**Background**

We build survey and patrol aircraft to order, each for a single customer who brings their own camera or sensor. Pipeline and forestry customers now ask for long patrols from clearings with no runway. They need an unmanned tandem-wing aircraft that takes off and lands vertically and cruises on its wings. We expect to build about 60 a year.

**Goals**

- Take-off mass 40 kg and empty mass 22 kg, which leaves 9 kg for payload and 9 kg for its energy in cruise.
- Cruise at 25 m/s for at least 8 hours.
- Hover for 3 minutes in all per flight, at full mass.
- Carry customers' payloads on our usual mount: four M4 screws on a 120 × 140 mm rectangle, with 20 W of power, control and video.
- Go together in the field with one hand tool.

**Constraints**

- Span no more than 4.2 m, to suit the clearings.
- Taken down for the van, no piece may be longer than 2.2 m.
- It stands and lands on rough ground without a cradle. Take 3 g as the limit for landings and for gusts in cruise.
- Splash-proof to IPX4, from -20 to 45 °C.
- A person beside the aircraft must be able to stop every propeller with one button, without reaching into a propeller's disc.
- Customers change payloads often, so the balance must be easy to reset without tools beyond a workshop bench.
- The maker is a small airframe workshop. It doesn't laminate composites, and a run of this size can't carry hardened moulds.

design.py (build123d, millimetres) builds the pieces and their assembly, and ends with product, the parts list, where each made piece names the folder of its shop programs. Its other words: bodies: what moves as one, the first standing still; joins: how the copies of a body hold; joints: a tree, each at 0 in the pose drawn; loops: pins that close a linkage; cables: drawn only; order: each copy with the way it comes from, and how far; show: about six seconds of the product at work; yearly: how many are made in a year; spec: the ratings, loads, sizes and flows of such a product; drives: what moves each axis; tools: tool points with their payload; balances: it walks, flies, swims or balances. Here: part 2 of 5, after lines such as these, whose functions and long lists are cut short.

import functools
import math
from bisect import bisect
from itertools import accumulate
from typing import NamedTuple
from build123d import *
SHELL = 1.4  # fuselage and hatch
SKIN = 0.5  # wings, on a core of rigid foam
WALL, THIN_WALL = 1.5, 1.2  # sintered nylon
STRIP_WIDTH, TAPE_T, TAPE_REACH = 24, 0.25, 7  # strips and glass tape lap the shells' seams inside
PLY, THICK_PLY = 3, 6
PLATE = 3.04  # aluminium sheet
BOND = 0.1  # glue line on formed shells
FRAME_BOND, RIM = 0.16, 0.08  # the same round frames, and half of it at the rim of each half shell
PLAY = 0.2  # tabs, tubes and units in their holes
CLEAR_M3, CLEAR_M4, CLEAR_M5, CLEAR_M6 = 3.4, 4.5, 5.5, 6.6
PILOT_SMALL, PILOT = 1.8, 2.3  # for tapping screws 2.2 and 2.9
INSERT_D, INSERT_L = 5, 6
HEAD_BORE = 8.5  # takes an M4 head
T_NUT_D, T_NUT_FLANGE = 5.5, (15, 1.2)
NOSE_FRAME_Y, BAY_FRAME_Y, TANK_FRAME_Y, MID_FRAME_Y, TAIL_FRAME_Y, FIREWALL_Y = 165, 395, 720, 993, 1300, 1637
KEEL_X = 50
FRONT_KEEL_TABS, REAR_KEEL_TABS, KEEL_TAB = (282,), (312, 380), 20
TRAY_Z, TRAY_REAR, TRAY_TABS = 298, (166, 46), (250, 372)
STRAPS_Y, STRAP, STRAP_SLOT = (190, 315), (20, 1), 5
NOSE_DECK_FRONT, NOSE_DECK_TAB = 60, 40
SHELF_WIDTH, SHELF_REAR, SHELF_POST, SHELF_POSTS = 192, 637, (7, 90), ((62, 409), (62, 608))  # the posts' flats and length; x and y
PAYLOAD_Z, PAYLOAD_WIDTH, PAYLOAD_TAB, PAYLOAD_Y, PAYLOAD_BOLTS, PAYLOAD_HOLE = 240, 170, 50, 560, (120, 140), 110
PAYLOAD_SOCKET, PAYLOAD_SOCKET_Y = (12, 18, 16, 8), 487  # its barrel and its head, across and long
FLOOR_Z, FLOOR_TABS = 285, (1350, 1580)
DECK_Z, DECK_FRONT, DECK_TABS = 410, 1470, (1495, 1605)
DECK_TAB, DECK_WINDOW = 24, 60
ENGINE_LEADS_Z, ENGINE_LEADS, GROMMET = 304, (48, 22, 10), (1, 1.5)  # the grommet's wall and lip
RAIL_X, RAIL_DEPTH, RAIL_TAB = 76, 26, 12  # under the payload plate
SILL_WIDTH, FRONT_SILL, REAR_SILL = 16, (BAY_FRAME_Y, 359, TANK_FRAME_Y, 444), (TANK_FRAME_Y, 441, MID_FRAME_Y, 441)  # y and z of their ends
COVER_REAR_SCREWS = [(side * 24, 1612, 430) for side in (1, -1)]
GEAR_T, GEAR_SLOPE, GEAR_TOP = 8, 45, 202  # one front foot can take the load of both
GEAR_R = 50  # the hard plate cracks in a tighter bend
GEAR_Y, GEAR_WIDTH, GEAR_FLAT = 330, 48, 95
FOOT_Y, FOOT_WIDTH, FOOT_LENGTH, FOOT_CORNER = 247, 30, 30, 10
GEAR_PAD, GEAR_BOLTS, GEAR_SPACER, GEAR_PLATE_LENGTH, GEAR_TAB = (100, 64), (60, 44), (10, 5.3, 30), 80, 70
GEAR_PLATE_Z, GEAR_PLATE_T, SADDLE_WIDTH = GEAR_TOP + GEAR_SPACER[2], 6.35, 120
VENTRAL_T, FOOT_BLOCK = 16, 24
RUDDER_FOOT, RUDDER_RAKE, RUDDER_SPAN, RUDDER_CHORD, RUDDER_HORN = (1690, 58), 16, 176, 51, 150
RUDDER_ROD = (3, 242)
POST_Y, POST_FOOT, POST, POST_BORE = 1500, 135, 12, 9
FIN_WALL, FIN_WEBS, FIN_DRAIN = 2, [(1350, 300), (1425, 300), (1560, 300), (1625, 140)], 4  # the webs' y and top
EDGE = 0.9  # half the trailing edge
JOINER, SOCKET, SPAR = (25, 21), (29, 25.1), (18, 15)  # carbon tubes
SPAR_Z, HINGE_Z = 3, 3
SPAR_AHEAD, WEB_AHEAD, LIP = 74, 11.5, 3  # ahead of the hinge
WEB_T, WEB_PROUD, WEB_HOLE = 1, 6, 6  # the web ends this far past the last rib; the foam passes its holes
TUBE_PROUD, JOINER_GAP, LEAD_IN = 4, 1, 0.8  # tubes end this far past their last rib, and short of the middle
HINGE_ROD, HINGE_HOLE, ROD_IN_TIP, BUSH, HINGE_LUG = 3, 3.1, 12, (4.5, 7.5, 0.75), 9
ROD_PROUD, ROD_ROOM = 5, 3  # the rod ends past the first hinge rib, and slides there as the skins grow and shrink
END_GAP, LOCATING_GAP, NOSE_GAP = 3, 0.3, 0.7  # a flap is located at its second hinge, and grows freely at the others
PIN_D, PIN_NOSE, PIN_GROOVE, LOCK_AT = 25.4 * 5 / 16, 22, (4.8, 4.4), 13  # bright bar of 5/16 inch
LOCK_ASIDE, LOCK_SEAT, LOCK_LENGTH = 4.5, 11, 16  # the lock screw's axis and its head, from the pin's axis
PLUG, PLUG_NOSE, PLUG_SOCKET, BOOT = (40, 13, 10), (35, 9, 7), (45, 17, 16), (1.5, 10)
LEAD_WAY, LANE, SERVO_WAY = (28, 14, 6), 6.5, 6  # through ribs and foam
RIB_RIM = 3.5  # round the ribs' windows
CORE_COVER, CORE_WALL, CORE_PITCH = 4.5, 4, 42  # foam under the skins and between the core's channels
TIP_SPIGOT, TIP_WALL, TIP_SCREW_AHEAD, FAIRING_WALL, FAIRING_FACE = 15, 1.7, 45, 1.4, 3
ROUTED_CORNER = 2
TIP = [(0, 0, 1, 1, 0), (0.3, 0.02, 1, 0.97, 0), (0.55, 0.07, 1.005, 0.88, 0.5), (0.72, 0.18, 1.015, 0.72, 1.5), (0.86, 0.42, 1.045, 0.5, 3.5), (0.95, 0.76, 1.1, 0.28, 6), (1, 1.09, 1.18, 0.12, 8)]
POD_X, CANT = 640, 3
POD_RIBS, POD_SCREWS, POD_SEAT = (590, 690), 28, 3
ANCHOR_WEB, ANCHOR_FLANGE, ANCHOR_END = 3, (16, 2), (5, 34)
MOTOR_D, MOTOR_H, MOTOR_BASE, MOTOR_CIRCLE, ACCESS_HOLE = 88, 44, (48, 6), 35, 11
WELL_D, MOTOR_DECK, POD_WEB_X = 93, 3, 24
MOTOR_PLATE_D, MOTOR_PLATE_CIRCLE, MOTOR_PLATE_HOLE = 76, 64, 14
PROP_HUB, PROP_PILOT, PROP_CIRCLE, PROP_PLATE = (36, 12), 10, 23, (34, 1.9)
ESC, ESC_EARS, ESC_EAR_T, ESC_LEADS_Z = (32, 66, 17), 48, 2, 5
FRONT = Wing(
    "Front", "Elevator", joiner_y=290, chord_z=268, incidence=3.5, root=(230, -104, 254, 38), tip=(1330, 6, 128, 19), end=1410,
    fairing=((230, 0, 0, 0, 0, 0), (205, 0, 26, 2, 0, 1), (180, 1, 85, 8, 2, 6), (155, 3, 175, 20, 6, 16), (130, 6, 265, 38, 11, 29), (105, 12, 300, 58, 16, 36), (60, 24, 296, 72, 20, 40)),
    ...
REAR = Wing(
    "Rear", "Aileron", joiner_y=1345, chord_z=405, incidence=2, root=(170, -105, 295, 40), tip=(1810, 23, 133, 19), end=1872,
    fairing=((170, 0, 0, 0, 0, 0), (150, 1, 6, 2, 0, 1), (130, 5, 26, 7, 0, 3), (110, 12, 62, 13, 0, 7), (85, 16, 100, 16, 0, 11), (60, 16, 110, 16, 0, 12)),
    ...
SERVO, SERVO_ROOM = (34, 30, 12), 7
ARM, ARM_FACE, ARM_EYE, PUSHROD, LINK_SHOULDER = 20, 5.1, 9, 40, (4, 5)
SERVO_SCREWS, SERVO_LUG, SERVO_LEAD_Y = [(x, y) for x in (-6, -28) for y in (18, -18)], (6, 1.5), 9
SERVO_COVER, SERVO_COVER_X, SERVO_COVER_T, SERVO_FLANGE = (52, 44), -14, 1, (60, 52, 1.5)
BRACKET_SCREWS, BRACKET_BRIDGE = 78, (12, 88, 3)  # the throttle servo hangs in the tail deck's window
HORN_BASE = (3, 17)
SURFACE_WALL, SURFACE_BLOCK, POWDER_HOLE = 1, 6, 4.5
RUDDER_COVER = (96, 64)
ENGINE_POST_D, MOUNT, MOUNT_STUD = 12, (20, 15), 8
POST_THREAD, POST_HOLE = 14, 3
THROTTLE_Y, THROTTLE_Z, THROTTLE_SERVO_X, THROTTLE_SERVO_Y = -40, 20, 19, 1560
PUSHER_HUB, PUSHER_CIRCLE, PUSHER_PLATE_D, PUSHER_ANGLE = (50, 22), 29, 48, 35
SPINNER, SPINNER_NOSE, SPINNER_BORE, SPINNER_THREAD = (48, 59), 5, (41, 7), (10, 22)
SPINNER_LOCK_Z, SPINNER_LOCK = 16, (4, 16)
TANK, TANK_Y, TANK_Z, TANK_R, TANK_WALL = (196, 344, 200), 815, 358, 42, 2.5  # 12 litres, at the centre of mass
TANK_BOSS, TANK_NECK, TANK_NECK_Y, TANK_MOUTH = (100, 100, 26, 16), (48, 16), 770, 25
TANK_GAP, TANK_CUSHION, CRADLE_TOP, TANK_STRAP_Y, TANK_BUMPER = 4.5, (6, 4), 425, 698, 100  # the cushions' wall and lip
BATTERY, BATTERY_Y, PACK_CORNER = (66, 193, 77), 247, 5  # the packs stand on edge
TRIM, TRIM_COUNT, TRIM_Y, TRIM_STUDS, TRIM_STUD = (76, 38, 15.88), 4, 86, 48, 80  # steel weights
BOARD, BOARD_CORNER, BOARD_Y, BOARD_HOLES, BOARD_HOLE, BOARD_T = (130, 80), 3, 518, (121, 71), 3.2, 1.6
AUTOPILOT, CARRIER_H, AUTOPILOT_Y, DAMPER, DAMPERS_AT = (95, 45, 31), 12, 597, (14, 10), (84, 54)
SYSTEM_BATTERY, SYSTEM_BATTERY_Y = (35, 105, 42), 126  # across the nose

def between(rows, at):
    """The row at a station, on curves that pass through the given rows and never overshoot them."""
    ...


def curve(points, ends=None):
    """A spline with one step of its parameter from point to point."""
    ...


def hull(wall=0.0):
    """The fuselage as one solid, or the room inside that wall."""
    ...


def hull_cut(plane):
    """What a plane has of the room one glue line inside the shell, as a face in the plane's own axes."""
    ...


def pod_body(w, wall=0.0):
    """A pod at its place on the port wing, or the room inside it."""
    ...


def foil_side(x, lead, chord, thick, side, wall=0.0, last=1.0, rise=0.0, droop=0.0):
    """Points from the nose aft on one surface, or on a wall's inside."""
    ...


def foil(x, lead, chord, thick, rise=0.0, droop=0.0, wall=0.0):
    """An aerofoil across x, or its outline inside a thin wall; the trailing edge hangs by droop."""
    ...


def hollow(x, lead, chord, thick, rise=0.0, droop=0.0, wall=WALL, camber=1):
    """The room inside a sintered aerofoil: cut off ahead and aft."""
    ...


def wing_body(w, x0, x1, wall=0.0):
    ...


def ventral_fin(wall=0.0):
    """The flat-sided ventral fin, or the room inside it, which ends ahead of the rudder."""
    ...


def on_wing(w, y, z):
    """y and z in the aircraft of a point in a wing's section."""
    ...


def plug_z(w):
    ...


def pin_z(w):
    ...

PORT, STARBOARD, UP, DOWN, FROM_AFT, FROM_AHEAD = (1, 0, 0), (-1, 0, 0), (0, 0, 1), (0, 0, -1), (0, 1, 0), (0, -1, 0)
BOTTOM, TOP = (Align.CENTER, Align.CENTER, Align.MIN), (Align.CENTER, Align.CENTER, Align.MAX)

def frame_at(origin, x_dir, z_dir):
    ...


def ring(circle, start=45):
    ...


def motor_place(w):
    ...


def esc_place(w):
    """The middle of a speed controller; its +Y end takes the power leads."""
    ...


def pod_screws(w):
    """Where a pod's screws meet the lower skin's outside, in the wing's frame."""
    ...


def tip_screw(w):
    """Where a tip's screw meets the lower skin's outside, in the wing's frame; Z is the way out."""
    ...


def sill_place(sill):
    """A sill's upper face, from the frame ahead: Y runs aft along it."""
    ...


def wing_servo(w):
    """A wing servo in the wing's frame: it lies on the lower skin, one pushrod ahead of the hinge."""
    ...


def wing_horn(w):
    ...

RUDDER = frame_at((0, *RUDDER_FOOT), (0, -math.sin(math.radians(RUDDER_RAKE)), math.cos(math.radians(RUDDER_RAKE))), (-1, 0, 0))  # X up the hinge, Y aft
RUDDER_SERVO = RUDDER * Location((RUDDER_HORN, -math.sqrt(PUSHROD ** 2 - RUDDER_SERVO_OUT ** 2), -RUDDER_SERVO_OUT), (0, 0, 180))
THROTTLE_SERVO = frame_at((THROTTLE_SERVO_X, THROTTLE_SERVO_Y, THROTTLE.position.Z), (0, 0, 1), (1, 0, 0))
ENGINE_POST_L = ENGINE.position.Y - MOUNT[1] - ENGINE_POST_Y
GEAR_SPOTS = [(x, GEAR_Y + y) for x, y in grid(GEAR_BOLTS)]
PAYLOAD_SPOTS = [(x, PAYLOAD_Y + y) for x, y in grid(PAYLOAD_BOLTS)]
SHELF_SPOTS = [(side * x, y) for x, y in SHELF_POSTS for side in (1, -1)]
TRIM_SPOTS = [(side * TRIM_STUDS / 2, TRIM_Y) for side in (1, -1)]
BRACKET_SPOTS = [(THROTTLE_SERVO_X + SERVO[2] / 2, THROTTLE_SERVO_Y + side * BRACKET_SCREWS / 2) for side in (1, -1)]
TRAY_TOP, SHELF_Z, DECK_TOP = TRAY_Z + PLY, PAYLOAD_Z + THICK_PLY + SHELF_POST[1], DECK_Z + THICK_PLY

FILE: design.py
def make_front_keel():
    """Carries the front wing's socket, the landing gear and the batteries; drawn in y and z."""
    front, rear = NOSE_FRAME_Y + PLY / 2, BAY_FRAME_Y - PLY / 2
    with BuildPart() as keel:
        with BuildSketch():
            Polygon((front, TRAY_Z), (front, 264), (230, 240), (295, 222), (rear, 214), (rear, TRAY_Z), align=None)
            with Locations(*[(y, z) for y in (NOSE_FRAME_Y, BAY_FRAME_Y) for z in FRONT_KEEL_TABS]):
                Rectangle(PLY, KEEL_TAB)
            with Locations(*[(y, TRAY_Z + PLY / 2) for y in TRAY_TABS]):
                Rectangle(KEEL_TAB, PLY)
            with Locations(*[(y, TRAY_Z) for y in STRAPS_Y]):
                Rectangle(STRAP[0] + 4, 6, mode=Mode.SUBTRACT)
            with Locations(on_wing(FRONT, 0, FRONT.joiner_z)):
                Circle((SOCKET[0] + PLAY) / 2, mode=Mode.SUBTRACT)
            with Locations((GEAR_Y, GEAR_PLATE_Z + GEAR_PLATE_T / 2)):
                Rectangle(GEAR_TAB + PLAY, GEAR_PLATE_T + PLAY, mode=Mode.SUBTRACT)
            with Locations((225, 270), (352, 266)):
                SlotOverall(56, 24, mode=Mode.SUBTRACT)
        extrude(amount=THICK_PLY / 2, both=True)
    return keel.part


def make_rear_keel():
    """Carries the rear wing's socket and the firewall; drawn in y and z."""
    front, rear, bottom = TAIL_FRAME_Y + PLY / 2, FIREWALL_Y - THICK_PLY / 2, FLOOR_Z
    with BuildPart() as keel:
        with BuildSketch():
            Polygon((front, bottom), (rear, bottom), (rear, DECK_Z + 12), (DECK_FRONT, DECK_Z + 14), (front, 440), align=None)
            for y, thick in ((TAIL_FRAME_Y, PLY), (FIREWALL_Y, THICK_PLY)):
                with Locations(*[(y, z) for z in REAR_KEEL_TABS]):
                    Rectangle(thick, KEEL_TAB)
            with Locations(on_wing(REAR, 0, REAR.joiner_z)):
                Circle((SOCKET[0] + PLAY) / 2, mode=Mode.SUBTRACT)
            for tabs, z, thick in ((FLOOR_TABS, FLOOR_Z, PLY), (DECK_TABS, DECK_Z, THICK_PLY)):
                with Locations(*[(y, z + thick / 2) for y in tabs]):
                    Rectangle(DECK_TAB + PLAY, thick + PLAY, mode=Mode.SUBTRACT)
            with Locations((1358, 338)):
                RectangleRounded(76, 70, 18, mode=Mode.SUBTRACT)
            with Locations((1460, 348), (1567, 348)):
                RectangleRounded(90, 92, 20, mode=Mode.SUBTRACT)
        extrude(amount=THICK_PLY / 2, both=True)
    return keel.part


INSIDE_KEELS, OVER_KEELS = 2 * KEEL_X - THICK_PLY, 2 * KEEL_X + THICK_PLY


def make_gear_plate():
    """Aluminium: its tabs hand the legs' pitching moment to the keels."""
    with BuildPart() as plate:
        with BuildSketch():
            with Locations((0, GEAR_Y)):
                RectangleRounded(INSIDE_KEELS, GEAR_PLATE_LENGTH, 2)
                RectangleRounded(OVER_KEELS, GEAR_TAB, 1)
                RectangleRounded(42, GEAR_PLATE_LENGTH - 20, 10, mode=Mode.SUBTRACT)
            with Locations(*GEAR_SPOTS):
                Circle(2.5, mode=Mode.SUBTRACT)  # M5
        extrude(amount=GEAR_PLATE_T)
    return plate.part


def make_sill(sill):
    """A longeron from frame to frame that keeps the hatch's rim from buckling; it hangs under z = 0."""
    top = Plane(sill_place(sill))
    length = (sill[2] - sill[0] - PLY + THICK_PLY * top.z_dir.Y) / top.y_dir.Y
    edge = hull_cut(top).intersect(hull_cut(top.offset(-THICK_PLY))).faces()[0]
    with BuildPart() as strip:
        with BuildSketch():
            add(edge)
            Rectangle(200, length, align=(Align.MIN, Align.MIN), mode=Mode.INTERSECT)
            add(Pos(-SILL_WIDTH, 0) * edge, mode=Mode.SUBTRACT)
        extrude(amount=THICK_PLY, dir=(0, 0, -1))
    return strip.part


def make_nose_deck():
    """Bonded into the nose, level with the battery tray: it carries the trim weights and the system battery."""
    rear = NOSE_FRAME_Y - PLY / 2
    with BuildPart() as deck:
        with BuildSketch():
            with Locations((0, (NOSE_DECK_FRONT + rear) / 2)):
                Rectangle(300, rear - NOSE_DECK_FRONT)
            with Locations((0, NOSE_FRAME_Y)):
                Rectangle(NOSE_DECK_TAB, PLY)
            with Locations(*TRIM_SPOTS):
                Circle(T_NUT_D / 2, mode=Mode.SUBTRACT)
            with Locations(*[(0, SYSTEM_BATTERY_Y + side * (SYSTEM_BATTERY[0] + STRAP_SLOT) / 2) for side in (1, -1)]):
                Rectangle(STRAP[0] + 2, STRAP_SLOT, mode=Mode.SUBTRACT)
        extrude(amount=THICK_PLY)
        add(Pos(0, 0, THICK_PLY - TRAY_TOP) * hull(SHELL + FRAME_BOND), mode=Mode.INTERSECT)  # its edges are bevelled to the shell
    return deck.part


def make_trim_weight():
    with BuildPart() as weight:
        with BuildSketch():
            RectangleRounded(*TRIM[:2], 4)
            with GridLocations(TRIM_STUDS, 0, 2, 1):
                Circle(CLEAR_M4 / 2, mode=Mode.SUBTRACT)
        extrude(amount=TRIM[2])
    return weight.part


def make_battery_tray():
    """Wider behind the packs, for the lift switch and the generator's controller."""
    front, rear = NOSE_FRAME_Y + PLY / 2, BAY_FRAME_Y - PLY / 2
    with BuildPart() as tray:
        with BuildSketch():
            with Locations((0, rear)):
                Rectangle(2 * BATTERY[0], rear - front, align=(Align.CENTER, Align.MAX))
                RectangleRounded(*TRAY_REAR, 4, align=(Align.CENTER, Align.MAX))
            with Locations(*[(side * KEEL_X, y) for side in (1, -1) for y in TRAY_TABS]):
                Rectangle(THICK_PLY + PLAY, KEEL_TAB + PLAY, mode=Mode.SUBTRACT)
            with Locations((0, sum(STRAPS_Y) / 2)):
                RectangleRounded(56, 100, 20, mode=Mode.SUBTRACT)
        extrude(amount=PLY)
    return tray.part


BAY_Y, BAY_LENGTH = (BAY_FRAME_Y + TANK_FRAME_Y) / 2, TANK_FRAME_Y - BAY_FRAME_Y - PLY


def make_avionics_shelf():
    """Screwed on four posts, between the bay frame and the tank, which it stops. With shelf and posts out, the tank slides forward and lifts through the hatch."""
    front = BAY_FRAME_Y + PLY / 2 + PLAY
    with BuildPart() as shelf:
        with BuildSketch():
            with Locations((0, (front + SHELF_REAR) / 2)):
                RectangleRounded(SHELF_WIDTH, SHELF_REAR - front, 6)
            with Locations(*SHELF_SPOTS):
                Circle(CLEAR_M4 / 2, mode=Mode.SUBTRACT)
            with Locations((0, BOARD_Y)):
                RectangleRounded(BOARD[0] - 24, BOARD[1] - 20, 10, mode=Mode.SUBTRACT)
            with Locations((0, AUTOPILOT_Y)):
                RectangleRounded(60, 44, 10, mode=Mode.SUBTRACT)
        extrude(amount=PLY)
    return shelf.part


def make_payload_plate():
    with BuildPart() as plate:
        with BuildSketch():
            with Locations((0, BAY_Y)):
                Rectangle(PAYLOAD_WIDTH, BAY_LENGTH)
                Rectangle(PAYLOAD_TAB, BAY_LENGTH + 2 * PLY)
            with Locations((0, PAYLOAD_Y)):
                Circle(PAYLOAD_HOLE / 2, mode=Mode.SUBTRACT)
                with Locations((0, -114), (0, 114)):
                    RectangleRounded(126, 46, 16, mode=Mode.SUBTRACT)
            with Locations(*PAYLOAD_SPOTS, *SHELF_SPOTS):
                Circle(T_NUT_D / 2, mode=Mode.SUBTRACT)
            with Locations((0, PAYLOAD_SOCKET_Y)):
                Circle((PAYLOAD_SOCKET[0] + PLAY) / 2, mode=Mode.SUBTRACT)
        extrude(amount=THICK_PLY)
    return plate.part


def make_payload_rail():
    """Stands on edge under the payload plate; drawn in y and z."""
    with BuildPart() as rail:
        with BuildSketch():
            with Locations((BAY_Y, PAYLOAD_Z)):
                Trapezoid(BAY_LENGTH, RAIL_DEPTH, 25, rotation=180, align=(Align.CENTER, Align.MIN))
                Rectangle(BAY_LENGTH + 2 * PLY, RAIL_TAB, align=(Align.CENTER, Align.MAX))
            with Locations((TANK_STRAP_Y, PAYLOAD_Z)):
                Rectangle(STRAP[0] + 2, 4, mode=Mode.SUBTRACT)
        extrude(amount=THICK_PLY / 2, both=True)
    return rail.part


def make_tail_floor():
    front, rear = TAIL_FRAME_Y + PLY / 2, FIREWALL_Y - THICK_PLY / 2
    with BuildPart() as floor:
        with BuildSketch():
            with Locations((0, (front + rear) / 2)):
                Rectangle(INSIDE_KEELS, rear - front)
            with Locations(*[(0, y) for y in FLOOR_TABS]):
                Rectangle(OVER_KEELS, DECK_TAB)
            with Locations((0, POST_Y)):
                Circle((POST + PLAY) / 2, mode=Mode.SUBTRACT)
            with Locations((0, POST_Y + 70), (0, POST_Y - 66)):
                RectangleRounded(64, 86, 16, mode=Mode.SUBTRACT)
        extrude(amount=PLY)
    return floor.part


def make_tail_deck():
    rear = FIREWALL_Y - THICK_PLY / 2
    with BuildPart() as deck:
        with BuildSketch():
            with Locations((0, (DECK_FRONT + rear) / 2)):
                Rectangle(INSIDE_KEELS, rear - DECK_FRONT)
            with Locations(*[(0, y) for y in DECK_TABS]):
                Rectangle(OVER_KEELS, DECK_TAB)
            with Locations((0, POST_Y)):
                Circle((POST + PLAY) / 2, mode=Mode.SUBTRACT)
            with Locations((0, THROTTLE_SERVO_Y)):
                RectangleRounded(DECK_WINDOW, DECK_WINDOW, 4, mode=Mode.SUBTRACT)
            with Locations(*BRACKET_SPOTS):
                Circle(PILOT / 2, mode=Mode.SUBTRACT)
            with Locations(*[spot[:2] for spot in COVER_REAR_SCREWS]):
                Circle(T_NUT_D / 2, mode=Mode.SUBTRACT)
        extrude(amount=THICK_PLY)
    return deck.part


# ---------------------------------------------------------------- landing gear and ventral fin
GEAR_LEG = (GEAR_TOP - GEAR_T - (2 * GEAR_R + GEAR_T) * (1 - math.cos(math.radians(GEAR_SLOPE)))) / math.sin(math.radians(GEAR_SLOPE))


def make_landing_gear():
    """One bow with both legs, which sweep forward to flat feet."""
    slope = math.radians(GEAR_SLOPE)
    down, out = Vector(math.cos(slope), 0, -math.sin(slope)), Vector(math.sin(slope), 0, math.cos(slope))
    knee = Vector(GEAR_FLAT, 0, GEAR_TOP - GEAR_T - GEAR_R)
    leg = Plane(knee + out * GEAR_R, x_dir=down, z_dir=out)
    ankle = leg.origin + down * GEAR_LEG + out * (GEAR_T + GEAR_R)
    with BuildPart() as gear:
        with BuildSketch(Plane((0, GEAR_Y, GEAR_TOP - GEAR_T))):  # wider where the screws pass
            edge = [(0, GEAR_PAD[1] / 2), (GEAR_PAD[0] / 2, GEAR_PAD[1] / 2), (GEAR_FLAT, GEAR_WIDTH / 2)]
            Polygon(*[(x, -y) for x, y in edge], *edge[::-1], align=None)
        extrude(amount=GEAR_T)
        with BuildSketch(Plane.YZ.offset(GEAR_FLAT)):
            with Locations((GEAR_Y, GEAR_TOP - GEAR_T / 2)):
                Rectangle(GEAR_WIDTH, GEAR_T)
        revolve(axis=Axis(knee, (0, 1, 0)), revolution_arc=GEAR_SLOPE)
        with BuildSketch(leg):
            Polygon((0, GEAR_Y - GEAR_WIDTH / 2), (GEAR_LEG, FOOT_Y - FOOT_WIDTH / 2), (GEAR_LEG, FOOT_Y + FOOT_WIDTH / 2), (0, GEAR_Y + GEAR_WIDTH / 2), align=None)
        extrude(amount=GEAR_T)
        with BuildSketch(Plane.YZ.offset(ankle.X)):
            with Locations((FOOT_Y, GEAR_T / 2)):
                Rectangle(FOOT_WIDTH, GEAR_T)
        revolve(axis=Axis(ankle, (0, 1, 0)), revolution_arc=GEAR_SLOPE)
        with BuildSketch() as foot:
            with Locations((ankle.X, FOOT_Y)):
                Rectangle(FOOT_LENGTH, FOOT_WIDTH, align=(Align.MIN, Align.CENTER))
            fillet(foot.vertices().group_by(Axis.X)[-1], FOOT_CORNER)
        extrude(amount=GEAR_T)
        mirror(about=Plane.YZ)
        with Locations(*[(x, y, GEAR_TOP) for x, y in GEAR_SPOTS]):
            Hole(CLEAR_M5 / 2)
    return gear.part


def make_gear_saddle():
    """A flat seat for the bow; it guides the spacers that reach through the belly to the gear plate."""
    with BuildPart() as saddle:
        with BuildSketch(Plane((0, GEAR_Y, GEAR_TOP))):
            RectangleRounded(SADDLE_WIDTH, GEAR_PAD[1], 10)
        extrude(amount=40)
        add(hull(-BOND), mode=Mode.SUBTRACT)
        with Locations(*[(x, y, GEAR_TOP) for x, y in GEAR_SPOTS]):
            Cylinder(GEAR_SPACER[0] / 2 + PLAY, 80, mode=Mode.SUBTRACT)
    return saddle.part


def servo_pocket():
    """The room for a servo, its arm, its lead, its lugs and their screws, in the servo's frame. The lugs seat before the case does."""
    length, width, thick = SERVO
    with BuildPart() as pocket:
        with Locations((-length / 2, 0, thick / 2 + PLAY)):
            Box(length + 2 * PLAY, width + 2 * PLAY, thick + 3, align=TOP)
        with Locations((SERVO_ROOM / 2, 0, thick / 2 + PLAY)):
            Box(SERVO_ROOM, width - 6, thick + 3, align=TOP)
        with Locations(*[(-length - 10, side * SERVO_LEAD_Y, 1) for side in (1, -1)]):
            Box(22, 5, 8)
        with Locations(*[(x, y, SERVO_LUG[1] - thick / 2) for x, y in SERVO_SCREWS]):
            Box(SERVO_LUG[0] + 2 * PLAY, SERVO_LUG[0] + 2 * PLAY, 4, align=TOP)
            Cylinder(PILOT_SMALL / 2, 8.5, align=BOTTOM)
    return pocket.part


def make_ventral_fin():
    """The third foot. It holds the rudder's servo, and a post ties it to the tail's decks."""
    room = ventral_fin(FIN_WALL).cut(
        Solid.make_cylinder(POST / 2 + 3, 200, Plane((0, POST_Y, POST_FOOT - 5))),
        *(Solid.make_box(40, WALL, top, Plane((-20, y - WALL / 2, 0))) for y, top in FIN_WEBS),
        RUDDER_SERVO * Pos(SERVO_COVER_X - SERVO_COVER[0] / 2, -SERVO_COVER[1] / 2, -20) * Solid.make_box(*SERVO_COVER, 40))
    with BuildPart() as fin:
        add(ventral_fin())
        add(room.solids(), mode=Mode.SUBTRACT)
        add(hull(-BOND), mode=Mode.SUBTRACT)
        add(RUDDER_SERVO * servo_pocket(), mode=Mode.SUBTRACT)
        with Locations((0, FIN_WEBS[-1][0], 0)):
            Cylinder(FIN_DRAIN / 2, FOOT_BLOCK + 5, align=BOTTOM, mode=Mode.SUBTRACT)
        with Locations((0, POST_Y, POST_FOOT)):
            Cylinder((POST + PLAY) / 2, 200, align=BOTTOM, mode=Mode.SUBTRACT)
        with BuildSketch(Plane(RUDDER * Location(Plane.YZ.offset(-0.5)))):
            Circle(VENTRAL_T / 2 + 0.3)
            with Locations((-4.5, 0)):
                Rectangle(80, 40, align=(Align.MIN, Align.CENTER))
        extrude(amount=RUDDER_SPAN + 1, mode=Mode.SUBTRACT)
        with BuildSketch(Plane(RUDDER * Location(Plane.YZ.offset(RUDDER_SPAN + 10)))):
            Circle((RUDDER_ROD[0] + 0.1) / 2)
        extrude(amount=-RUDDER_ROD[1] - 20, mode=Mode.SUBTRACT)
    return fin.part


# ================================================================ control surfaces
def surface_section(x, radius, chord, tail_z, wall=0.0):
    """Round about the hinge, straight to the trailing edge; with a wall, the room inside."""
    lean = math.radians(82)
    r, share = radius - wall, 1 - (wall + 0.6 - EDGE) / (radius - EDGE) if wall else 1
    nose = [(x, r * math.cos(lean), side * r * math.sin(lean)) for side in (1, -1)]
    tail = [(x, chord * share, tail_z * share + side * (0.6 if wall else EDGE)) for side in (1, -1)]
    return Wire([Edge.make_three_point_arc(nose[0], (x, -r, 0), nose[1]), *Wire.make_polygon([nose[1], tail[1], tail[0], nose[0]], close=False).edges()])


def control_surface(sizes, x0, x1, horn, bore, notches=()):
    """A hollow flap along its hinge X, with a block at each end, at the horn, and round each notch (from, to) for a hinge's lug."""
    horn = horn * Pos(ARM_FACE - PLATE / 2, 0, 0)
    blocks = [(horn.position.X - 5, horn.position.X + 5, HORN_BASE[1] + 2), *((a - SURFACE_BLOCK, b + SURFACE_BLOCK, HINGE_LUG / 2 + 3) for a, b in notches)]
    room = Solid.make_loft([surface_section(x, *sizes(x), SURFACE_WALL) for x in (x0 + SURFACE_BLOCK, x1 - SURFACE_BLOCK)], ruled=True)
    with BuildPart() as flap:
        add(Solid.make_loft([surface_section(x, *sizes(x)) for x in (x0, x1)], ruled=True))
        add(room.cut(*(Solid.make_box(b - a, 20 + aft, 40, Plane((a, -20, -20))) for a, b, aft in blocks)).solids(), mode=Mode.SUBTRACT)
        with Locations(Plane.YZ.offset(x0)):
            Cylinder(bore / 2, x1 - x0, align=BOTTOM, mode=Mode.SUBTRACT)
        with Locations(*[Plane.YZ.offset(x) for x in (x0, x1)]):
            with Locations((8, -0.5)):  # the powder is blown out from end to end
                Cylinder(POWDER_HOLE / 2, 2 * SURFACE_BLOCK + 2, mode=Mode.SUBTRACT)
        for a, b in notches:
            with Locations((a, HINGE_LUG / 2 + 1, 0)):
                Box(b - a, 30, 40, align=(Align.MIN, Align.MAX, Align.CENTER), mode=Mode.SUBTRACT)
        with Locations(horn * Pos(0, sum(HORN_BASE) / 2, 0)):
            Box(PLATE + PLAY, HORN_BASE[1] - HORN_BASE[0] + PLAY, 20, align=TOP, mode=Mode.SUBTRACT)
    return flap.part


def surface_ends(w):
    return w.hinge_ribs[0] + PLY / 2 + END_GAP, w.hinge_ribs[-1] - PLY / 2 - END_GAP


def surface_notches(w):
    _, near, far, _ = w.hinge_ribs
    return [(near - PLY / 2 - LOCATING_GAP, near + PLY / 2 + LOCATING_GAP + BUSH[2]), (far - PLY / 2 - END_GAP, far + PLY / 2 + END_GAP)]


def bush_seats(w):
    """The flap's faces that its four bushes go into: x, and the way out."""
    first, last = surface_ends(w)
    return [(first, -1), *((x, -1) for _, x in surface_notches(w)), (last, 1)]


@functools.cache
def make_wing_surface(w):
    """An elevator or aileron, about its hinge. Its nose runs clear of the inner corners of the skins' lips."""
    def sizes(x):
        lead, chord, _ = w.at(x)
        lips = [math.hypot(LIP, side * (w.height(x, w.hinge_y - LIP, side) - HINGE_Z) - SKIN) for side in (1, -1)]
        return min(lips) - NOSE_GAP, lead + chord - w.hinge_y, -HINGE_Z
    with BuildPart() as flap:
        add(control_surface(sizes, *surface_ends(w), Pos(0, -w.hinge_y, -HINGE_Z) * wing_horn(w), HINGE_ROD + 0.6, surface_notches(w)))
        with Locations(*[Plane((x, 0, 0), z_dir=(way, 0, 0)) for x, way in bush_seats(w)]):
            Cylinder((BUSH[0] + 0.1) / 2, PLY + PLAY, align=TOP, mode=Mode.SUBTRACT)
    return flap.part


RUDDER_HORN_PLACE = Location((RUDDER_HORN - 2 * ARM_FACE + PLATE, 0, 0))  # in the rudder's frame, in line with the servo's arm


def make_rudder():
    return control_surface(lambda x: (VENTRAL_T / 2 - 0.4, RUDDER_CHORD, 0), 0, RUDDER_SPAN, RUDDER_HORN_PLACE, RUDDER_ROD[0] + 0.25)


def make_horn():
    """Bonded into a control surface; drawn in the servo frame's Y and Z, about the hinge."""
    with BuildPart() as horn:
        with BuildSketch():
            Polygon((HORN_BASE[0], 0), (HORN_BASE[0], -10), (-3, -ARM + 3), (3.4, -ARM - 2.6), (HORN_BASE[1], -7), (HORN_BASE[1], 0), align=None)
            with Locations((0, -ARM)):
                Circle(ARM_EYE / 2)
                Circle(1.5, mode=Mode.SUBTRACT)  # M3
        extrude(amount=PLATE / 2, both=True)
    return horn.part


def make_servo_frame():
    """Bonded to a skin; four screws clamp the cover and the servo's lugs on it."""
    length, width, thick = SERVO
    with BuildPart() as frame:
        with BuildSketch(Plane((SERVO_COVER_X, 0, -thick / 2))):
            RectangleRounded(*SERVO_FLANGE[:2], 6)
        extrude(amount=SERVO_FLANGE[2] + THIN_WALL)
        with BuildSketch(Plane.XY.offset(-thick / 2)):
            with Locations(((SERVO_ROOM - length) / 2, 0)):
                RectangleRounded(length + SERVO_ROOM + 2 * WALL, width + 2 * WALL, 2)
            with Locations(*SERVO_SCREWS):
                Circle(3.5)
        extrude(amount=thick + WALL)
        add(servo_pocket(), mode=Mode.SUBTRACT)
    return frame.part


def make_throttle_bracket():
    """A servo frame that hangs from a bridge on the tail deck, and lifts out with its servo; in the servo's frame."""
    deck, (width, length, thick) = DECK_TOP - THROTTLE_SERVO.position.Z, BRACKET_BRIDGE
    with BuildPart() as bracket:
        add(make_servo_frame())
        with Locations((SERVO_ROOM, 0, SERVO[2] / 2 + WALL)):
            Box(deck - SERVO_ROOM + thick, SERVO[1], 4, align=(Align.MIN, Align.CENTER, Align.MAX))
        with BuildSketch(Plane.YZ.offset(deck).shift_origin((deck, 0, SERVO[2] / 2))):
            SlotOverall(length, width)
            with GridLocations(BRACKET_SCREWS, 0, 2, 1):
                Circle(CLEAR_M3 / 2, mode=Mode.SUBTRACT)
        extrude(amount=thick)
    return bracket.part


def servo_cover(outline):
    with BuildPart() as cover:
        with BuildSketch():
            add(outline)
            with Locations((ARM_FACE - PLATE / 2, 0)):
                RectangleRounded(6, 23, 1.5, mode=Mode.SUBTRACT)
            with Locations(*SERVO_SCREWS):
                Circle(1.2, mode=Mode.SUBTRACT)
        extrude(amount=-SERVO_COVER_T)
    return cover.part


def make_servo_cover():
    with BuildSketch() as outline:
        with Locations((SERVO_COVER_X, 0)):
            RectangleRounded(*SERVO_COVER, 3)
    return servo_cover(outline.sketch)


def make_rudder_servo_cover():
    """The black plate on the ventral fin: its long edges are level, its short ones lean with the hinge."""
    length, height = RUDDER_COVER
    rear, lean = -SERVO_COVER[1] / 2 - 1, math.tan(math.radians(RUDDER_RAKE))
    corners = [(SERVO_COVER_X + side * height / 2 - y * lean, y) for side, y in ((-1, rear), (1, rear), (1, rear + length), (-1, rear + length))]
    with BuildSketch() as outline:
        Polygon(*corners, align=None)
        fillet(outline.vertices(), 3)
    return servo_cover(outline.sketch)


# ================================================================ wings
def skin_curves(w, x, side):
    """Outside and inside of a skin at x, from the leading edge aft."""
    lead, chord, thick = w.at(x)
    outer = foil_side(x, lead, chord, thick, side, last=1 - 0.7 / chord)
    inner = foil_side(x, lead, chord, thick, side, SKIN, 1 - 0.85 / chord)
    outer[0], inner[0] = (Vector(x, y, side * RIM) for y in (lead, lead + SKIN))
    return [curve(points, [(0, 0, side), points[-1] - points[-2]]) for points in (outer, inner)]


def skin_ends(w):
    return w.root[0] + RIM, w.tip[0] - RIM


def skin_openings(w, side):
    """Seen from above: the control surface's bay, and in the lower skin the windows and holes for servo, pod and tip."""
    x0, x1 = surface_ends(w)
    with BuildSketch() as openings:
        with Locations(((x0 + x1) / 2, w.hinge_y - LIP)):
            RectangleRounded(x1 - x0 + 2 * END_GAP, 100, ROUTED_CORNER, align=(Align.CENTER, Align.MIN))
        if side < 0:
            with Locations(tuple((wing_servo(w) * Pos(SERVO_COVER_X, 0, -SERVO[2] / 2)).position)[:2]):
                RectangleRounded(SERVO_COVER[0] + 1, SERVO_COVER[1] + 1, 3.5)
            with Locations((POD_X, w.lead_window[0])):
                RectangleRounded(*w.lead_window[1:], 6)
            with Locations(*[spot[:2] for spot in pod_screws(w)]):
                Circle(CLEAR_M5 / 2)
            with Locations(tuple(tip_screw(w).position)[:2]):
                Circle(CLEAR_M3 / 2)
    return openings.sketch

@functools.cache
def make_skin(w, side):
    """The upper (1) or lower (-1) skin of a port wing; the two meet in the chord plane."""
    sections, (x0, x1) = [], skin_ends(w)
    for x in (x0 + (x1 - x0) * k / 8 for k in range(9)):
        outer, inner = skin_curves(w, x, side)
        edge = Vector(x, sum(w.at(x)[:2]), side * RIM)
        rim = Wire.make_polygon([outer @ 1, edge, edge - Vector(0, SKIN, 0), inner @ 1], close=False)  # the trailing edge turns in to meet the other skin
        sections.append(Wire([outer, *rim.edges(), inner, Edge.make_line(inner @ 0, outer @ 0)]))
    with BuildPart() as skin:
        add(Solid.make_loft(sections))
        extrude(Pos(0, 0, -50) * skin_openings(w, side), 100, mode=Mode.SUBTRACT)
    return skin.part


def rib_thickness(w, x):
    return THICK_PLY if x == w.ribs[0] else PLATE if x in w.metal_ribs else PLY


def rib_nose(w, x):
    """Ribs are cut off here, so that the tape and the foam run on along the leading edge."""
    return w.at(x)[0] + TAPE_REACH + 0.5


def rib_holes(w, x):
    """y, z and diameter of the holes for joiner, spar, pin and hinge rod."""
    holes = [(0, w.joiner_z, JOINER[0] + PLAY)] * (x <= w.joiner_rib) + [(w.spar_y, SPAR_Z, SPAR[0] + PLAY)] * (w.spar_ribs[0] <= x <= w.spar_ribs[1])
    return holes + [(w.pin_y, pin_z(w), PIN_D + PLAY)] * (x <= w.ribs[1]) + [(w.hinge_y, HINGE_Z, HINGE_HOLE)] * (x in w.hinge_ribs)


def has_lead_way(w, x):
    return x <= max(POD_X, w.joiner_rib)


def rib_windows(w, x):
    """y, z, length and height of the slots that lighten a rib between its holes, ahead of the web."""
    taken = [(y - d / 2, y + d / 2) for y, _, d in rib_holes(w, x) if y < w.web_y] + [(w.web_y - 1, w.web_y)]
    taken = sorted(taken + [(w.way_y - LEAD_WAY[0] / 2, w.way_y + LEAD_WAY[0] / 2)] * has_lead_way(w, x))
    windows = []
    for y0, y1 in zip([rib_nose(w, x), *(b for _, b in taken)], (a for a, _ in taken)):
        y0, y1 = y0 + RIB_RIM + 0.5, y1 - RIB_RIM - 0.5
        if y1 - y0 > 10:
            top, bottom = (pick(w.height(x, y, side) for y in (y0 + 4, y1 - 4)) for pick, side in ((min, 1), (max, -1)))
            height = min(round(top - bottom - 2 * (SKIN + RIB_RIM)), round(y1 - y0 - 2))
            windows += [((y0 + y1) / 2, (top + bottom) / 2, y1 - y0, height)] * (height >= 5)
    return windows


def make_rib(w, number):
    """A rib, counted from the root; drawn in the wing's y and z. A half lap with the web sets its station and clocks it."""
    x = w.ribs[number - 1]
    thick = rib_thickness(w, x)
    with BuildPart() as rib:
        with BuildSketch():
            add(Face(Plane.YZ.offset(x + thick / 2).to_local_coords(foil(x + thick / 2, *w.at(x + thick / 2), wall=SKIN + BOND))))
            if x in w.hinge_ribs[1:-1]:  # it ends in a hinge's lug
                with Locations((w.hinge_y - LIP, 0)):
                    Rectangle(100, 50, align=(Align.MIN, Align.CENTER), mode=Mode.SUBTRACT)
                with Locations((w.hinge_y - LIP, HINGE_Z)):
                    SlotCenterToCenter(2 * LIP, HINGE_LUG)
            for y, z, d in rib_holes(w, x):
                with Locations((y, z)):
                    Circle(d / 2, mode=Mode.SUBTRACT)
            if number == 1:
                with Locations((w.plug_y, plug_z(w))):
                    RectangleRounded(PLUG[0] + PLAY, PLUG[1] + PLAY, 3, mode=Mode.SUBTRACT)
            else:
                with Locations((rib_nose(w, x), 0)):
                    Rectangle(50, 50, align=(Align.MAX, Align.CENTER), mode=Mode.SUBTRACT)
                with Locations((w.web_y, HINGE_Z)):
                    Rectangle(WEB_T + PLAY, 30, align=(Align.CENTER, Align.MAX), mode=Mode.SUBTRACT)
                if has_lead_way(w, x):
                    with Locations(w.way):
                        RectangleRounded(*LEAD_WAY, mode=Mode.SUBTRACT)
                for y, z, length, height in rib_windows(w, x):
                    with Locations((y, z)):
                        SlotOverall(length, height, mode=Mode.SUBTRACT)
        extrude(amount=thick / 2, both=True)
    return rib.part


def web_ends(w):
    return w.ribs[0] + THICK_PLY / 2, w.ribs[-1] + WEB_PROUD


def web_holes(w):
    """x of the holes through which the foam reaches the trailing edge."""
    return [(a + b) / 2 for a, b in zip(w.ribs, w.ribs[1:]) if b <= w.hinge_ribs[0]]


def make_hinge_web(w):
    """A comb from the root rib to the last: it spaces the ribs, and shuts the wing ahead of the control surface; drawn in the wing's x and z."""
    x0, x1 = web_ends(w)
    stations = [x0 + (x1 - x0) * k / 8 for k in range(9)]
    with BuildPart() as web:
        with BuildSketch():
            Polygon(*[(x, w.height(x, w.web_y + WEB_T / 2, side) - side * (SKIN + BOND)) for side in (-1, 1) for x in stations[::-side]], align=None)
            with Locations(*[(x, HINGE_Z) for x in w.ribs[1:]]):
                Rectangle(PLY + PLAY, 30, align=(Align.CENTER, Align.MIN), mode=Mode.SUBTRACT)
            with Locations(*[(x, HINGE_Z) for x in web_holes(w)]):
                Circle(WEB_HOLE / 2, mode=Mode.SUBTRACT)
        extrude(amount=WEB_T / 2, both=True)
    return web.part


def core_ends(w):
    return web_ends(w)[0], w.tip[0] - TIP_SPIGOT - 1


def nose_zone(w):
    """What lies within the tape's reach of the leading edge."""
    (x0, x1), lead = core_ends(w), lambda x: w.at(x)[0] + TAPE_REACH
    return Solid.extrude(Face(Wire.make_polygon([(x, lead(x) - ahead, -30) for x, ahead in ((x0 - 1, 0), (x1 + 1, 0), (x1 + 1, 20), (x0 - 1, 20))])), (0, 0, 60))


@functools.cache
def make_nose_tape(w):
    """Laid wet inside the leading edge: it laps each skin by 10, and closes the torsion box."""
    x0, x1 = core_ends(w)
    with BuildPart() as tape:
        add(wing_body(w, x0, x1, SKIN + BOND))
        add(nose_zone(w), mode=Mode.INTERSECT)
        add(wing_body(w, x0 - 2, x1 + 2, SKIN + BOND + TAPE_T), mode=Mode.SUBTRACT)
    return tape.part


def servo_way(w):
    """The corners of the servo lead's way, from the end of the leads' way on; in the front wing it crosses over the spar."""
    y, z = w.way
    corners = [(POD_X + 16, y - 10, z), (POD_X + 44, y, 5), (POD_X + 62, y + 10, 8), (POD_X + 70, w.spar_y - 18, 14), (POD_X + 74, w.spar_y + 14, 14)] if y < 0 else [(POD_X + 70, y + 10, z)]
    return [*corners, *(tuple((wing_servo(w) * Pos(-SERVO[0] - ahead, -SERVO_LEAD_Y, 1)).position) for ahead in (32, 0))]


def core_hollows(w):
    """Channels along the core, under an even cover of foam and between walls of it. The foam stays whole round tubes, leads, anchor and servo."""
    (x0, x1), servo = (w.ribs[1] + 2 * TUBE_PROUD, w.ribs[-1] - 2 * TUBE_PROUD), (wing_servo(w) * Pos(SERVO_COVER_X, 0, 0)).position
    walls = [(x0, x1, w.spar_y - k * CORE_PITCH, CORE_WALL) for k in (0, 1, 2)] + [(x0, x1, w.web_y, WEB_T + CORE_WALL), (w.hinge_ribs[0] - PLY, x1, w.web_y + 50, 100)]
    whole = [(x0, w.joiner_rib + 2 * TUBE_PROUD, 0, JOINER[0]), (w.spar_ribs[0] - 2 * TUBE_PROUD, w.spar_ribs[1] + 2 * TUBE_PROUD, w.spar_y, SPAR[0]), (x0, POD_X + 90, w.way_y, LEAD_WAY[0]),
             (*POD_RIBS, w.anchor_y, ANCHOR_FLANGE[0]), (servo.X - SERVO_FLANGE[0], servo.X + SERVO_FLANGE[0] / 2 + CORE_WALL, servo.Y, SERVO_FLANGE[1])]
    with BuildPart() as hollows:
        add(Solid.make_loft([hollow(x, *w.at(x), wall=SKIN + CORE_COVER) for x in (x0, x1)], ruled=True))
        for a, b, y, width in [*walls, *((a, b, y, width + CORE_WALL) for a, b, y, width in whole)]:
            with Locations(((a + b) / 2, y)):
                Box(b - a + 2, width, 60, mode=Mode.SUBTRACT)
    return [channel for channel in hollows.solids() if channel.volume > 10000]


@functools.cache
def make_wing_core(w):
    """Rigid foam, poured into the shut wing while it lies in its two forming tools. It bears the skins against buckling.
    Film sleeves, threaded through the ribs' windows and blown up while it rises, keep its channels open; waxed rods keep the ways for the leads and the hinge rod open."""
    (x0, x1), (first, *_, last) = core_ends(w), w.hinge_ribs
    rods = [((x0, 0, w.joiner_z), w.joiner_rib + TUBE_PROUD - x0, JOINER[0]), ((w.spar_ribs[0] - TUBE_PROUD, w.spar_y, SPAR_Z), spar_length(w), SPAR[0]),
            ((x0, w.pin_y, pin_z(w)), w.ribs[1] + TUBE_PROUD - x0, PIN_D), ((last, w.hinge_y, HINGE_Z), x1 - last, HINGE_ROD + 0.5),
            ((rod_start(w) - ROD_ROOM, w.hinge_y, HINGE_Z), ROD_ROOM + ROD_PROUD + PLY / 2, HINGE_ROD + 0.5)]
    corners = [Vector(corner) for corner in servo_way(w)]
    with BuildPart() as room:  # what ribs, web and flap take up
        for x in w.ribs[1:]:
            with BuildSketch(Plane.YZ.offset(x)):
                with Locations((rib_nose(w, x), 0)):
                    Rectangle(300, 60, align=(Align.MIN, Align.CENTER))
                for y, z, length, height in rib_windows(w, x):
                    with Locations((y, z)):
                        SlotOverall(length, height, mode=Mode.SUBTRACT)
            extrude(amount=rib_thickness(w, x) / 2, both=True)
        with BuildSketch(Plane.XZ.offset(-w.web_y)):
            Rectangle(web_ends(w)[1], 60, align=(Align.MIN, Align.CENTER))
            with Locations(*[(x, HINGE_Z) for x in web_holes(w)]):
                Circle(WEB_HOLE / 2, mode=Mode.SUBTRACT)
        extrude(amount=WEB_T / 2, both=True)
        with Locations((first, w.web_y, 0)):
            Box(last - first, 100, 60, align=(Align.MIN, Align.MIN, Align.CENTER))
    with BuildPart() as core:
        add(wing_body(w, x0, x1, SKIN + BOND))
        add(nose_zone(w).cut(wing_body(w, x0 - 2, x1 + 2, SKIN + BOND + TAPE_T)).solids(), mode=Mode.SUBTRACT)
        add(room.part, mode=Mode.SUBTRACT)
        add([Solid.make_cylinder(d / 2, length, Plane(start, z_dir=PORT)) for start, length, d in rods], mode=Mode.SUBTRACT)
        add(anchor_blocks(w), mode=Mode.SUBTRACT)
        with BuildSketch(Plane.YZ.offset(x0)):
            with Locations(w.way):
                RectangleRounded(*LEAD_WAY)
        extrude(amount=corners[0].X + 1 - x0, mode=Mode.SUBTRACT)
        with Locations((x0, w.plug_y, plug_z(w))):
            Box(2 * (PLUG[2] - THICK_PLY + 1), PLUG[0] + 1, PLUG[1] + 1, mode=Mode.SUBTRACT)
        with BuildSketch(*[Plane.YZ.offset(x).shift_origin((x, *w.way)) for x in w.metal_ribs]):  # the grommets
            RectangleRounded(LEAD_WAY[0] + 2 * GROMMET[1], LEAD_WAY[1] + 2 * GROMMET[1], LEAD_WAY[2] + GROMMET[1])
        extrude(amount=PLATE / 2 + GROMMET[0], both=True, mode=Mode.SUBTRACT)
        with Locations((POD_X, w.lead_window[0], w.way[1] + 4)):
            Box(*w.lead_window[1:], 40, align=TOP, mode=Mode.SUBTRACT)
        for a, b in zip(corners, corners[1:]):
            add(Solid.make_cylinder(SERVO_WAY / 2, (b - a).length + 2, Plane(a - (b - a).normalized(), z_dir=b - a)), mode=Mode.SUBTRACT)
        with Locations(wing_servo(w) * Pos(SERVO_COVER_X, 0, -SERVO[2] / 2)):
            Box(*SERVO_FLANGE[:2], 2 * (SERVO_FLANGE[2] + THIN_WALL), mode=Mode.SUBTRACT)
            Box(*SERVO_COVER, SERVO[2] + WALL, align=BOTTOM, mode=Mode.SUBTRACT)
        add(core_hollows(w), mode=Mode.SUBTRACT)
    return core.solids().sort_by(SortBy.VOLUME)[-1]


def joiner_length(w):
    return w.joiner_rib + TUBE_PROUD - JOINER_GAP


def spar_length(w):
    return w.spar_ribs[1] - w.spar_ribs[0] + 2 * TUBE_PROUD


def rod_start(w):
    return w.hinge_ribs[0] - PLY / 2 - ROD_PROUD


def rod_length(w):
    return w.tip[0] - TIP_SPIGOT + ROD_IN_TIP - rod_start(w)


def pin_length(w):
    return PIN_NOSE + w.ribs[1] + TUBE_PROUD - w.root[0]


def make_wing_pin():
    """Sets the wing's incidence; the lock screw's shank lies across its groove. Z from its nose."""
    length, r, groove = pin_length(FRONT), PIN_D / 2, PIN_NOSE - LOCK_AT
    with BuildPart() as pin:
        with BuildSketch(Plane.XZ):
            Polygon((0, 0), (r - 1, 0), (r, 1), (r, length - 0.5), (r - 0.5, length), (0, length), align=None)
            with Locations((PIN_GROOVE[0] / 2, groove)):
                Rectangle(r, PIN_GROOVE[1], align=(Align.MIN, Align.CENTER), mode=Mode.SUBTRACT)
        revolve(axis=Axis.Z)
    return pin.part


@functools.cache
def make_wing_tip(w):
    """Plugged into the skins and screwed. The hinge rod's end is bonded in it, so that the rod draws out with the tip."""
    x, lead, chord, thick = w.tip
    rows = [(x + s * (w.end - x), lead + a * chord, (b - a) * chord, thick * t, rise) for s, a, b, t, rise in TIP]
    room = Solid.make_loft([hollow(*row, wall=TIP_WALL) for row in ((x - TIP_SPIGOT - 1, *rows[0][1:]), *rows[1:4])], ruled=True).cut(
        tip_screw(w) * Solid.make_cylinder(4, 40, Plane.XY.reverse()), Solid.make_box(TIP_SPIGOT + 4, 10, 40, Plane((x - TIP_SPIGOT - 2, w.hinge_y - 5, -20))))
    with BuildPart() as tip:
        add(Solid.make_loft([foil(*between([(k, *row) for k, row in enumerate(rows)], step / 3)[1:]) for step in range(3 * len(rows) - 2)]))
        add(Solid.make_loft([foil(at, *w.at(x), wall=SKIN + BOND) for at in (x - TIP_SPIGOT, x + 2)], ruled=True))
        add(room.solids(), mode=Mode.SUBTRACT)
        with Locations(tip_screw(w)):
            Cylinder(PILOT / 2, 12, align=TOP, mode=Mode.SUBTRACT)
        with Locations(Plane((x - TIP_SPIGOT, w.hinge_y, HINGE_Z), z_dir=STARBOARD)):
            CounterSinkHole((HINGE_ROD + 0.4) / 2, HINGE_ROD / 2 + LEAD_IN, ROD_IN_TIP + 0.5, 90)
    return tip.part


def lock_place(w):
    """Where the lock screw's head seats on its insert; Z is the way out. Unless the wing is home, the screw meets the pin and its head stands proud."""
    return frame_at((w.root[0] - LOCK_AT, w.pin_y + LOCK_ASIDE, pin_z(w) - LOCK_SEAT), PORT, DOWN)


def boot_size(more=0.0):
    return PLUG_SOCKET[0] + 2 * (BOOT[0] + more), PLUG_SOCKET[1] + 2 * (BOOT[0] + more), 4 + BOOT[0] + more


@functools.cache
def make_root_fairing(w):
    """Blends a port wing into the fuselage, and holds its socket, plug and lock; in the wing's frame."""
    root = w.root[0]
    rows = [(x, w.at(x)[0] - nose, w.at(x)[1] + nose + tail, w.at(x)[2] + more, rise, droop) for x, nose, tail, more, rise, droop in w.fairing]
    inner = [(root - FAIRING_FACE, *rows[0][1:]), *rows[1:-1], (rows[-1][0] - 2, *rows[-1][1:])]
    face = Plane.YZ.offset(root)
    with BuildPart() as blocks:  # for the pin and its lock, and a collar for the socket's boot
        with Locations((root, w.pin_y + LOCK_ASIDE / 2, 0)):
            Box(PIN_NOSE + 2, PIN_D + LOCK_ASIDE + 5, 100, align=(Align.MAX, Align.CENTER, Align.CENTER))
        with BuildSketch(face):
            with Locations((w.plug_y, plug_z(w))):
                RectangleRounded(*boot_size(WALL))
        extrude(amount=-BOOT[1])
    with BuildPart() as fairing:
        add(Solid.make_loft([foil(*row) for row in rows]))
        add(Solid.make_loft([hollow(*row, wall=FAIRING_WALL) for row in inner]).cut(*blocks.solids()).solids(), mode=Mode.SUBTRACT)
        add(w.place.inverse() * hull(-BOND), mode=Mode.SUBTRACT)
        with Locations(face):
            with Locations((0, w.joiner_z)):
                CounterSinkHole((SOCKET[0] + PLAY) / 2, SOCKET[0] / 2 + 0.4, 20, 90)
            with Locations((w.pin_y, pin_z(w))):
                CounterSinkHole((PIN_D + PLAY) / 2, PIN_D / 2 + LEAD_IN, PIN_NOSE + 5, 90)
        with BuildSketch(face):
            with Locations((w.plug_y, plug_z(w))):
                RectangleRounded(*boot_size(BOND))
        extrude(amount=-PLUG_SOCKET[2] - 1, mode=Mode.SUBTRACT)
        with Locations(lock_place(w)):
            Cylinder(HEAD_BORE / 2, 20, align=BOTTOM, mode=Mode.SUBTRACT)
            Cylinder(INSERT_D / 2, INSERT_L, align=TOP, mode=Mode.SUBTRACT)
            Cylinder(2.1, LOCK_LENGTH + 0.8, align=TOP, mode=Mode.SUBTRACT)
    return fairing.part


# ================================================================ pods
def pod_fittings(w):
    """What stands inside a pod: the motor's well and deck, tubes for the key, two webs, and bosses for the screws."""
    toward = math.copysign(1, w.esc[0])
    with BuildPart() as fittings:
        with Locations(motor_place(w)):
            with Locations((0, 0, PLATE + MOTOR_DECK)):
                Cylinder(WELL_D / 2 + WALL, 60, align=TOP)
            with Locations(*ring(MOTOR_CIRCLE)):
                Cylinder(ACCESS_HOLE / 2 + WALL, 60, align=BOTTOM)
            with Locations(*ring(MOTOR_PLATE_CIRCLE)):
                Cylinder(3.5, 60, align=BOTTOM)
        with Locations(*[(POD_X + side * POD_WEB_X, w.motor[0] + toward * 95, w.motor[1]) for side in (1, -1)]):
            Box(WALL, 150, 140)
        with Locations(esc_place(w)):
            with Locations((ESC_EARS / 2, 0), (-ESC_EARS / 2, 0)):
                Cylinder(4, 70, align=BOTTOM)
        with Locations(w.place * Pos(POD_X, w.anchor_y, 0)):
            Box(POD_SCREWS + 16, 16, 80)
    return fittings.part


@functools.cache
def make_pod(w):
    """A port pod with the saddle that is bonded and screwed to the wing."""
    wing = lambda wall: w.place * wing_body(w, POD_X - 80, POD_X + 80, wall)
    toward = math.copysign(1, w.esc[0])
    room = pod_body(w, THIN_WALL).cut(wing(-BOND - WALL)).cut(pod_fittings(w))
    with BuildPart() as pod:
        add(pod_body(w))
        add(wing(-BOND), mode=Mode.SUBTRACT)
        add([s for s in room.solids() if s.volume > 2000], mode=Mode.SUBTRACT)
        with Locations(w.place * Location((POD_X, w.lip_y, 0), (180 if toward > 0 else 0, 0, 0))):
            Box(140, 100, 40, align=(Align.CENTER, Align.MAX, Align.MIN), mode=Mode.SUBTRACT)
        with Locations(motor_place(w) * Pos(0, 0, PLATE)):
            Cylinder(WELL_D / 2, 60, align=TOP, mode=Mode.SUBTRACT)
            with Locations(*ring(MOTOR_CIRCLE)):
                Cylinder(ACCESS_HOLE / 2, 120, mode=Mode.SUBTRACT)
            with Locations(*ring(MOTOR_PLATE_CIRCLE)):
                Cylinder(PILOT / 2, 16, mode=Mode.SUBTRACT)
            with Locations((0, toward * WELL_D / 2, -1)):  # for the phase leads
                Box(24, 24, 30, align=TOP, mode=Mode.SUBTRACT)
        with Locations(esc_place(w)):
            with Locations((0, 0, ESC[2] / 2 + 1)):
                Box(ESC[0] + 1, ESC[1] + 1, 50, align=TOP, mode=Mode.SUBTRACT)
            with Locations((ESC_EARS / 2, 0), (-ESC_EARS / 2, 0)):
                Box(17, 11, 40, align=TOP, mode=Mode.SUBTRACT)
                Cylinder(PILOT / 2, 18, mode=Mode.SUBTRACT)
        with Locations(*[w.place * Pos(x, y, z - POD_SEAT) for x, y, z in pod_screws(w)]):
            Cylinder(HEAD_BORE / 2, 20, align=TOP, mode=Mode.SUBTRACT)
            Cylinder(CLEAR_M4 / 2, 12, mode=Mode.SUBTRACT)
        with BuildSketch(Plane(w.place * Pos(POD_X, w.lead_window[0], 0))):
            RectangleRounded(*w.lead_window[1:], 6)
        extrude(amount=w.height(POD_X, w.lead_window[0], -1) - 4, mode=Mode.SUBTRACT)
    return pod.part


def anchor_blocks(w):
    """Web, flange, ends and bosses of a pod's anchor, before the skins and tubes trim them."""
    length, floor = POD_RIBS[1] - POD_RIBS[0] - PLATE, w.height(POD_X, w.anchor_y, -1) + SKIN + BOND
    with BuildPart() as blocks:
        with Locations((POD_X, w.anchor_y, floor)):
            Box(length, ANCHOR_WEB, 80)
            Box(length, ANCHOR_FLANGE[0], 2 * ANCHOR_FLANGE[1])
            with GridLocations(length - ANCHOR_END[0], 0, 2, 1):
                Box(*ANCHOR_END, 80)
            with GridLocations(POD_SCREWS, 0, 2, 1):
                Cylinder(INSERT_D + 0.5, 2 * (INSERT_L + 5))
        with Locations((POD_X, w.anchor_y, w.height(POD_X, w.anchor_y, 0))):  # the foam passes
            Cylinder(WEB_HOLE / 2 + 1, 2 * ANCHOR_WEB, rotation=(90, 0, 0), mode=Mode.SUBTRACT)
    return blocks.part


@functools.cache
def make_pod_anchor(w):
    """A beam from rib to rib that takes the pod's screws, so that the thrust doesn't peel the skin; in the wing's frame."""
    with BuildPart() as anchor:
        add(anchor_blocks(w))
        add(wing_body(w, POD_X - 80, POD_X + 80, SKIN + BOND), mode=Mode.INTERSECT)
        with Locations(*pod_screws(w)):
            Cylinder(INSERT_D / 2, SKIN + INSERT_L + 2.5, align=BOTTOM, mode=Mode.SUBTRACT)
        for y, z, d, end in ((0, w.joiner_z, JOINER[0], w.joiner_rib), (w.spar_y, SPAR_Z, SPAR[0], w.spar_ribs[1])):
            with Locations(Plane((end + TUBE_PROUD + PLAY, y, z), z_dir=PORT)):
                Cylinder((d + PLAY) / 2, end, align=TOP, mode=Mode.SUBTRACT)
    return anchor.part


def make_motor_plate():
    """Spreads the thrust into the pod's deck, and the motor's heat into the air."""
    with BuildPart() as plate:
        with BuildSketch():
            Circle(MOTOR_PLATE_D / 2)
            Circle(MOTOR_PLATE_HOLE / 2, mode=Mode.SUBTRACT)
            for circle, d, start in ((MOTOR_CIRCLE, CLEAR_M4, 45), (MOTOR_PLATE_CIRCLE, CLEAR_M3, 45), (54, 14, 0)):
                with PolarLocations(circle / 2, 4, start):
                    Circle(d / 2, mode=Mode.SUBTRACT)
        extrude(amount=PLATE)
    return plate.part


def clamp_plate(d, thick, circle, hole):
    with BuildPart() as plate:
        with BuildSketch():
            Circle(d / 2)
            Circle(PROP_PILOT / 2 + 0.25, mode=Mode.SUBTRACT)
            with PolarLocations(circle / 2, 4, 45):
                Circle(hole / 2, mode=Mode.SUBTRACT)
        extrude(amount=thick)
    return plate.part


def make_propeller_plate():
    return clamp_plate(*PROP_PLATE, PROP_CIRCLE, CLEAR_M3)


def make_pusher_plate():
    return clamp_plate(PUSHER_PLATE_D, PLATE, PUSHER_CIRCLE, CLEAR_M5)


# ================================================================ engine bay, fuel and electrics
def spinner_outline():
    """A flank that is tangent to the rim and to the round nose."""
    r, length, rim = SPINNER[0] / 2, SPINNER[1], SPINNER_BORE[1]
    turn = 2 * math.atan2(r - SPINNER_NOSE, length - rim - SPINNER_NOSE)
    shoulder = (SPINNER_NOSE * math.cos(turn), length - SPINNER_NOSE * (1 - math.sin(turn)))
    with BuildSketch() as outline:
        with BuildLine():
            Polyline((0, length), (0, 0), (r, 0), (r, rim))
            TangentArc((r, rim), shoulder, tangent=(0, 1))
            TangentArc((0, length), shoulder, tangent=(1, 0))
        make_face()
    return outline.sketch


def make_spinner():
    """Screws on the crankshaft's stud, over the propeller's screws; Z from its base."""
    with BuildPart() as spinner:
        revolve(Plane.XZ * spinner_outline(), Axis.Z)
        Cylinder(SPINNER_BORE[0] / 2, SPINNER_BORE[1], align=BOTTOM, mode=Mode.SUBTRACT)
        add(tapped(SPINNER_THREAD[0], 1.5, SPINNER_BORE[1] + SPINNER_THREAD[1]), mode=Mode.SUBTRACT)
        with Locations(Plane.YZ.shift_origin((0, 0, SPINNER_LOCK_Z))):  # M4, for the set screw that locks it on the stud
            Cylinder(SPINNER_LOCK[0] / 2, SPINNER[0] / 2, align=BOTTOM, mode=Mode.SUBTRACT)
    return spinner.part


def tapped(d, pitch, depth):
    """A blind tapped hole from z = 0 up, with the drill's run-on and point."""
    core, drilled_to = (d - pitch) / 2, depth + 3 * pitch
    with BuildPart() as hole:
        with BuildSketch(Plane.XZ):
            Polygon((0, 0), (d / 2, 0), (d / 2, depth), (core, depth), (core, drilled_to), (0, drilled_to + core / math.tan(math.radians(59))), align=None)
        revolve(axis=Axis.Z)
    return hole.part


def make_engine_post():
    """Tapped M5 at both ends; a tommy bar in the cross hole holds it."""
    with BuildPart() as post:
        Cylinder(ENGINE_POST_D / 2, ENGINE_POST_L, align=BOTTOM)
        chamfer(post.edges().filter_by(GeomType.CIRCLE), 0.5)
        add(tapped(5, 0.8, POST_THREAD), mode=Mode.SUBTRACT)
        add(Location((0, 0, ENGINE_POST_L), (180, 0, 0)) * tapped(5, 0.8, POST_THREAD), mode=Mode.SUBTRACT)
        with Locations(Plane.YZ.shift_origin((0, 0, ENGINE_POST_L / 2))):
            Cylinder(POST_HOLE / 2, 2 * ENGINE_POST_D, mode=Mode.SUBTRACT)
    return post.part


def tank_body(wall=0.0):
    width, height, corner, proud = TANK_BOSS
    with BuildPart() as body:
        Box(*(size - 2 * wall for size in TANK))
        fillet(body.edges(), TANK_R - wall)
        with BuildPart() as boss:  # it sits in the mid frame
            with BuildSketch(Plane.XZ):
                RectangleRounded(width - 2 * wall, height - 2 * wall, corner - wall)
            extrude(amount=wall - TANK[1] / 2 - proud)
            fillet(boss.edges().group_by(Axis.Y)[-1], 7 - wall)
        with BuildPart() as neck:
            with Locations((0, TANK_NECK_Y - TANK_Y, 0)):
                Cylinder(TANK_NECK[0] / 2 - wall, TANK[2] / 2 + TANK_NECK[1] - wall, align=BOTTOM)
            fillet(neck.edges().sort_by(Axis.Z)[-1], 7 - wall)
        if wall:  # the wall runs round the roots of boss and neck
            fillet([edge for face in body.faces().filter_by(GeomType.PLANE) for root in face.inner_wires() for edge in root.edges()], wall)
    return body.part


def make_fuel_tank():
    with BuildPart() as tank:
        add(tank_body())
        add(tank_body(TANK_WALL), mode=Mode.SUBTRACT)
        with Locations((0, TANK_NECK_Y - TANK_Y, TANK[2] / 2 + TANK_NECK[1])):
            Hole(TANK_MOUTH / 2, 2 * TANK_WALL)
    return tank.part
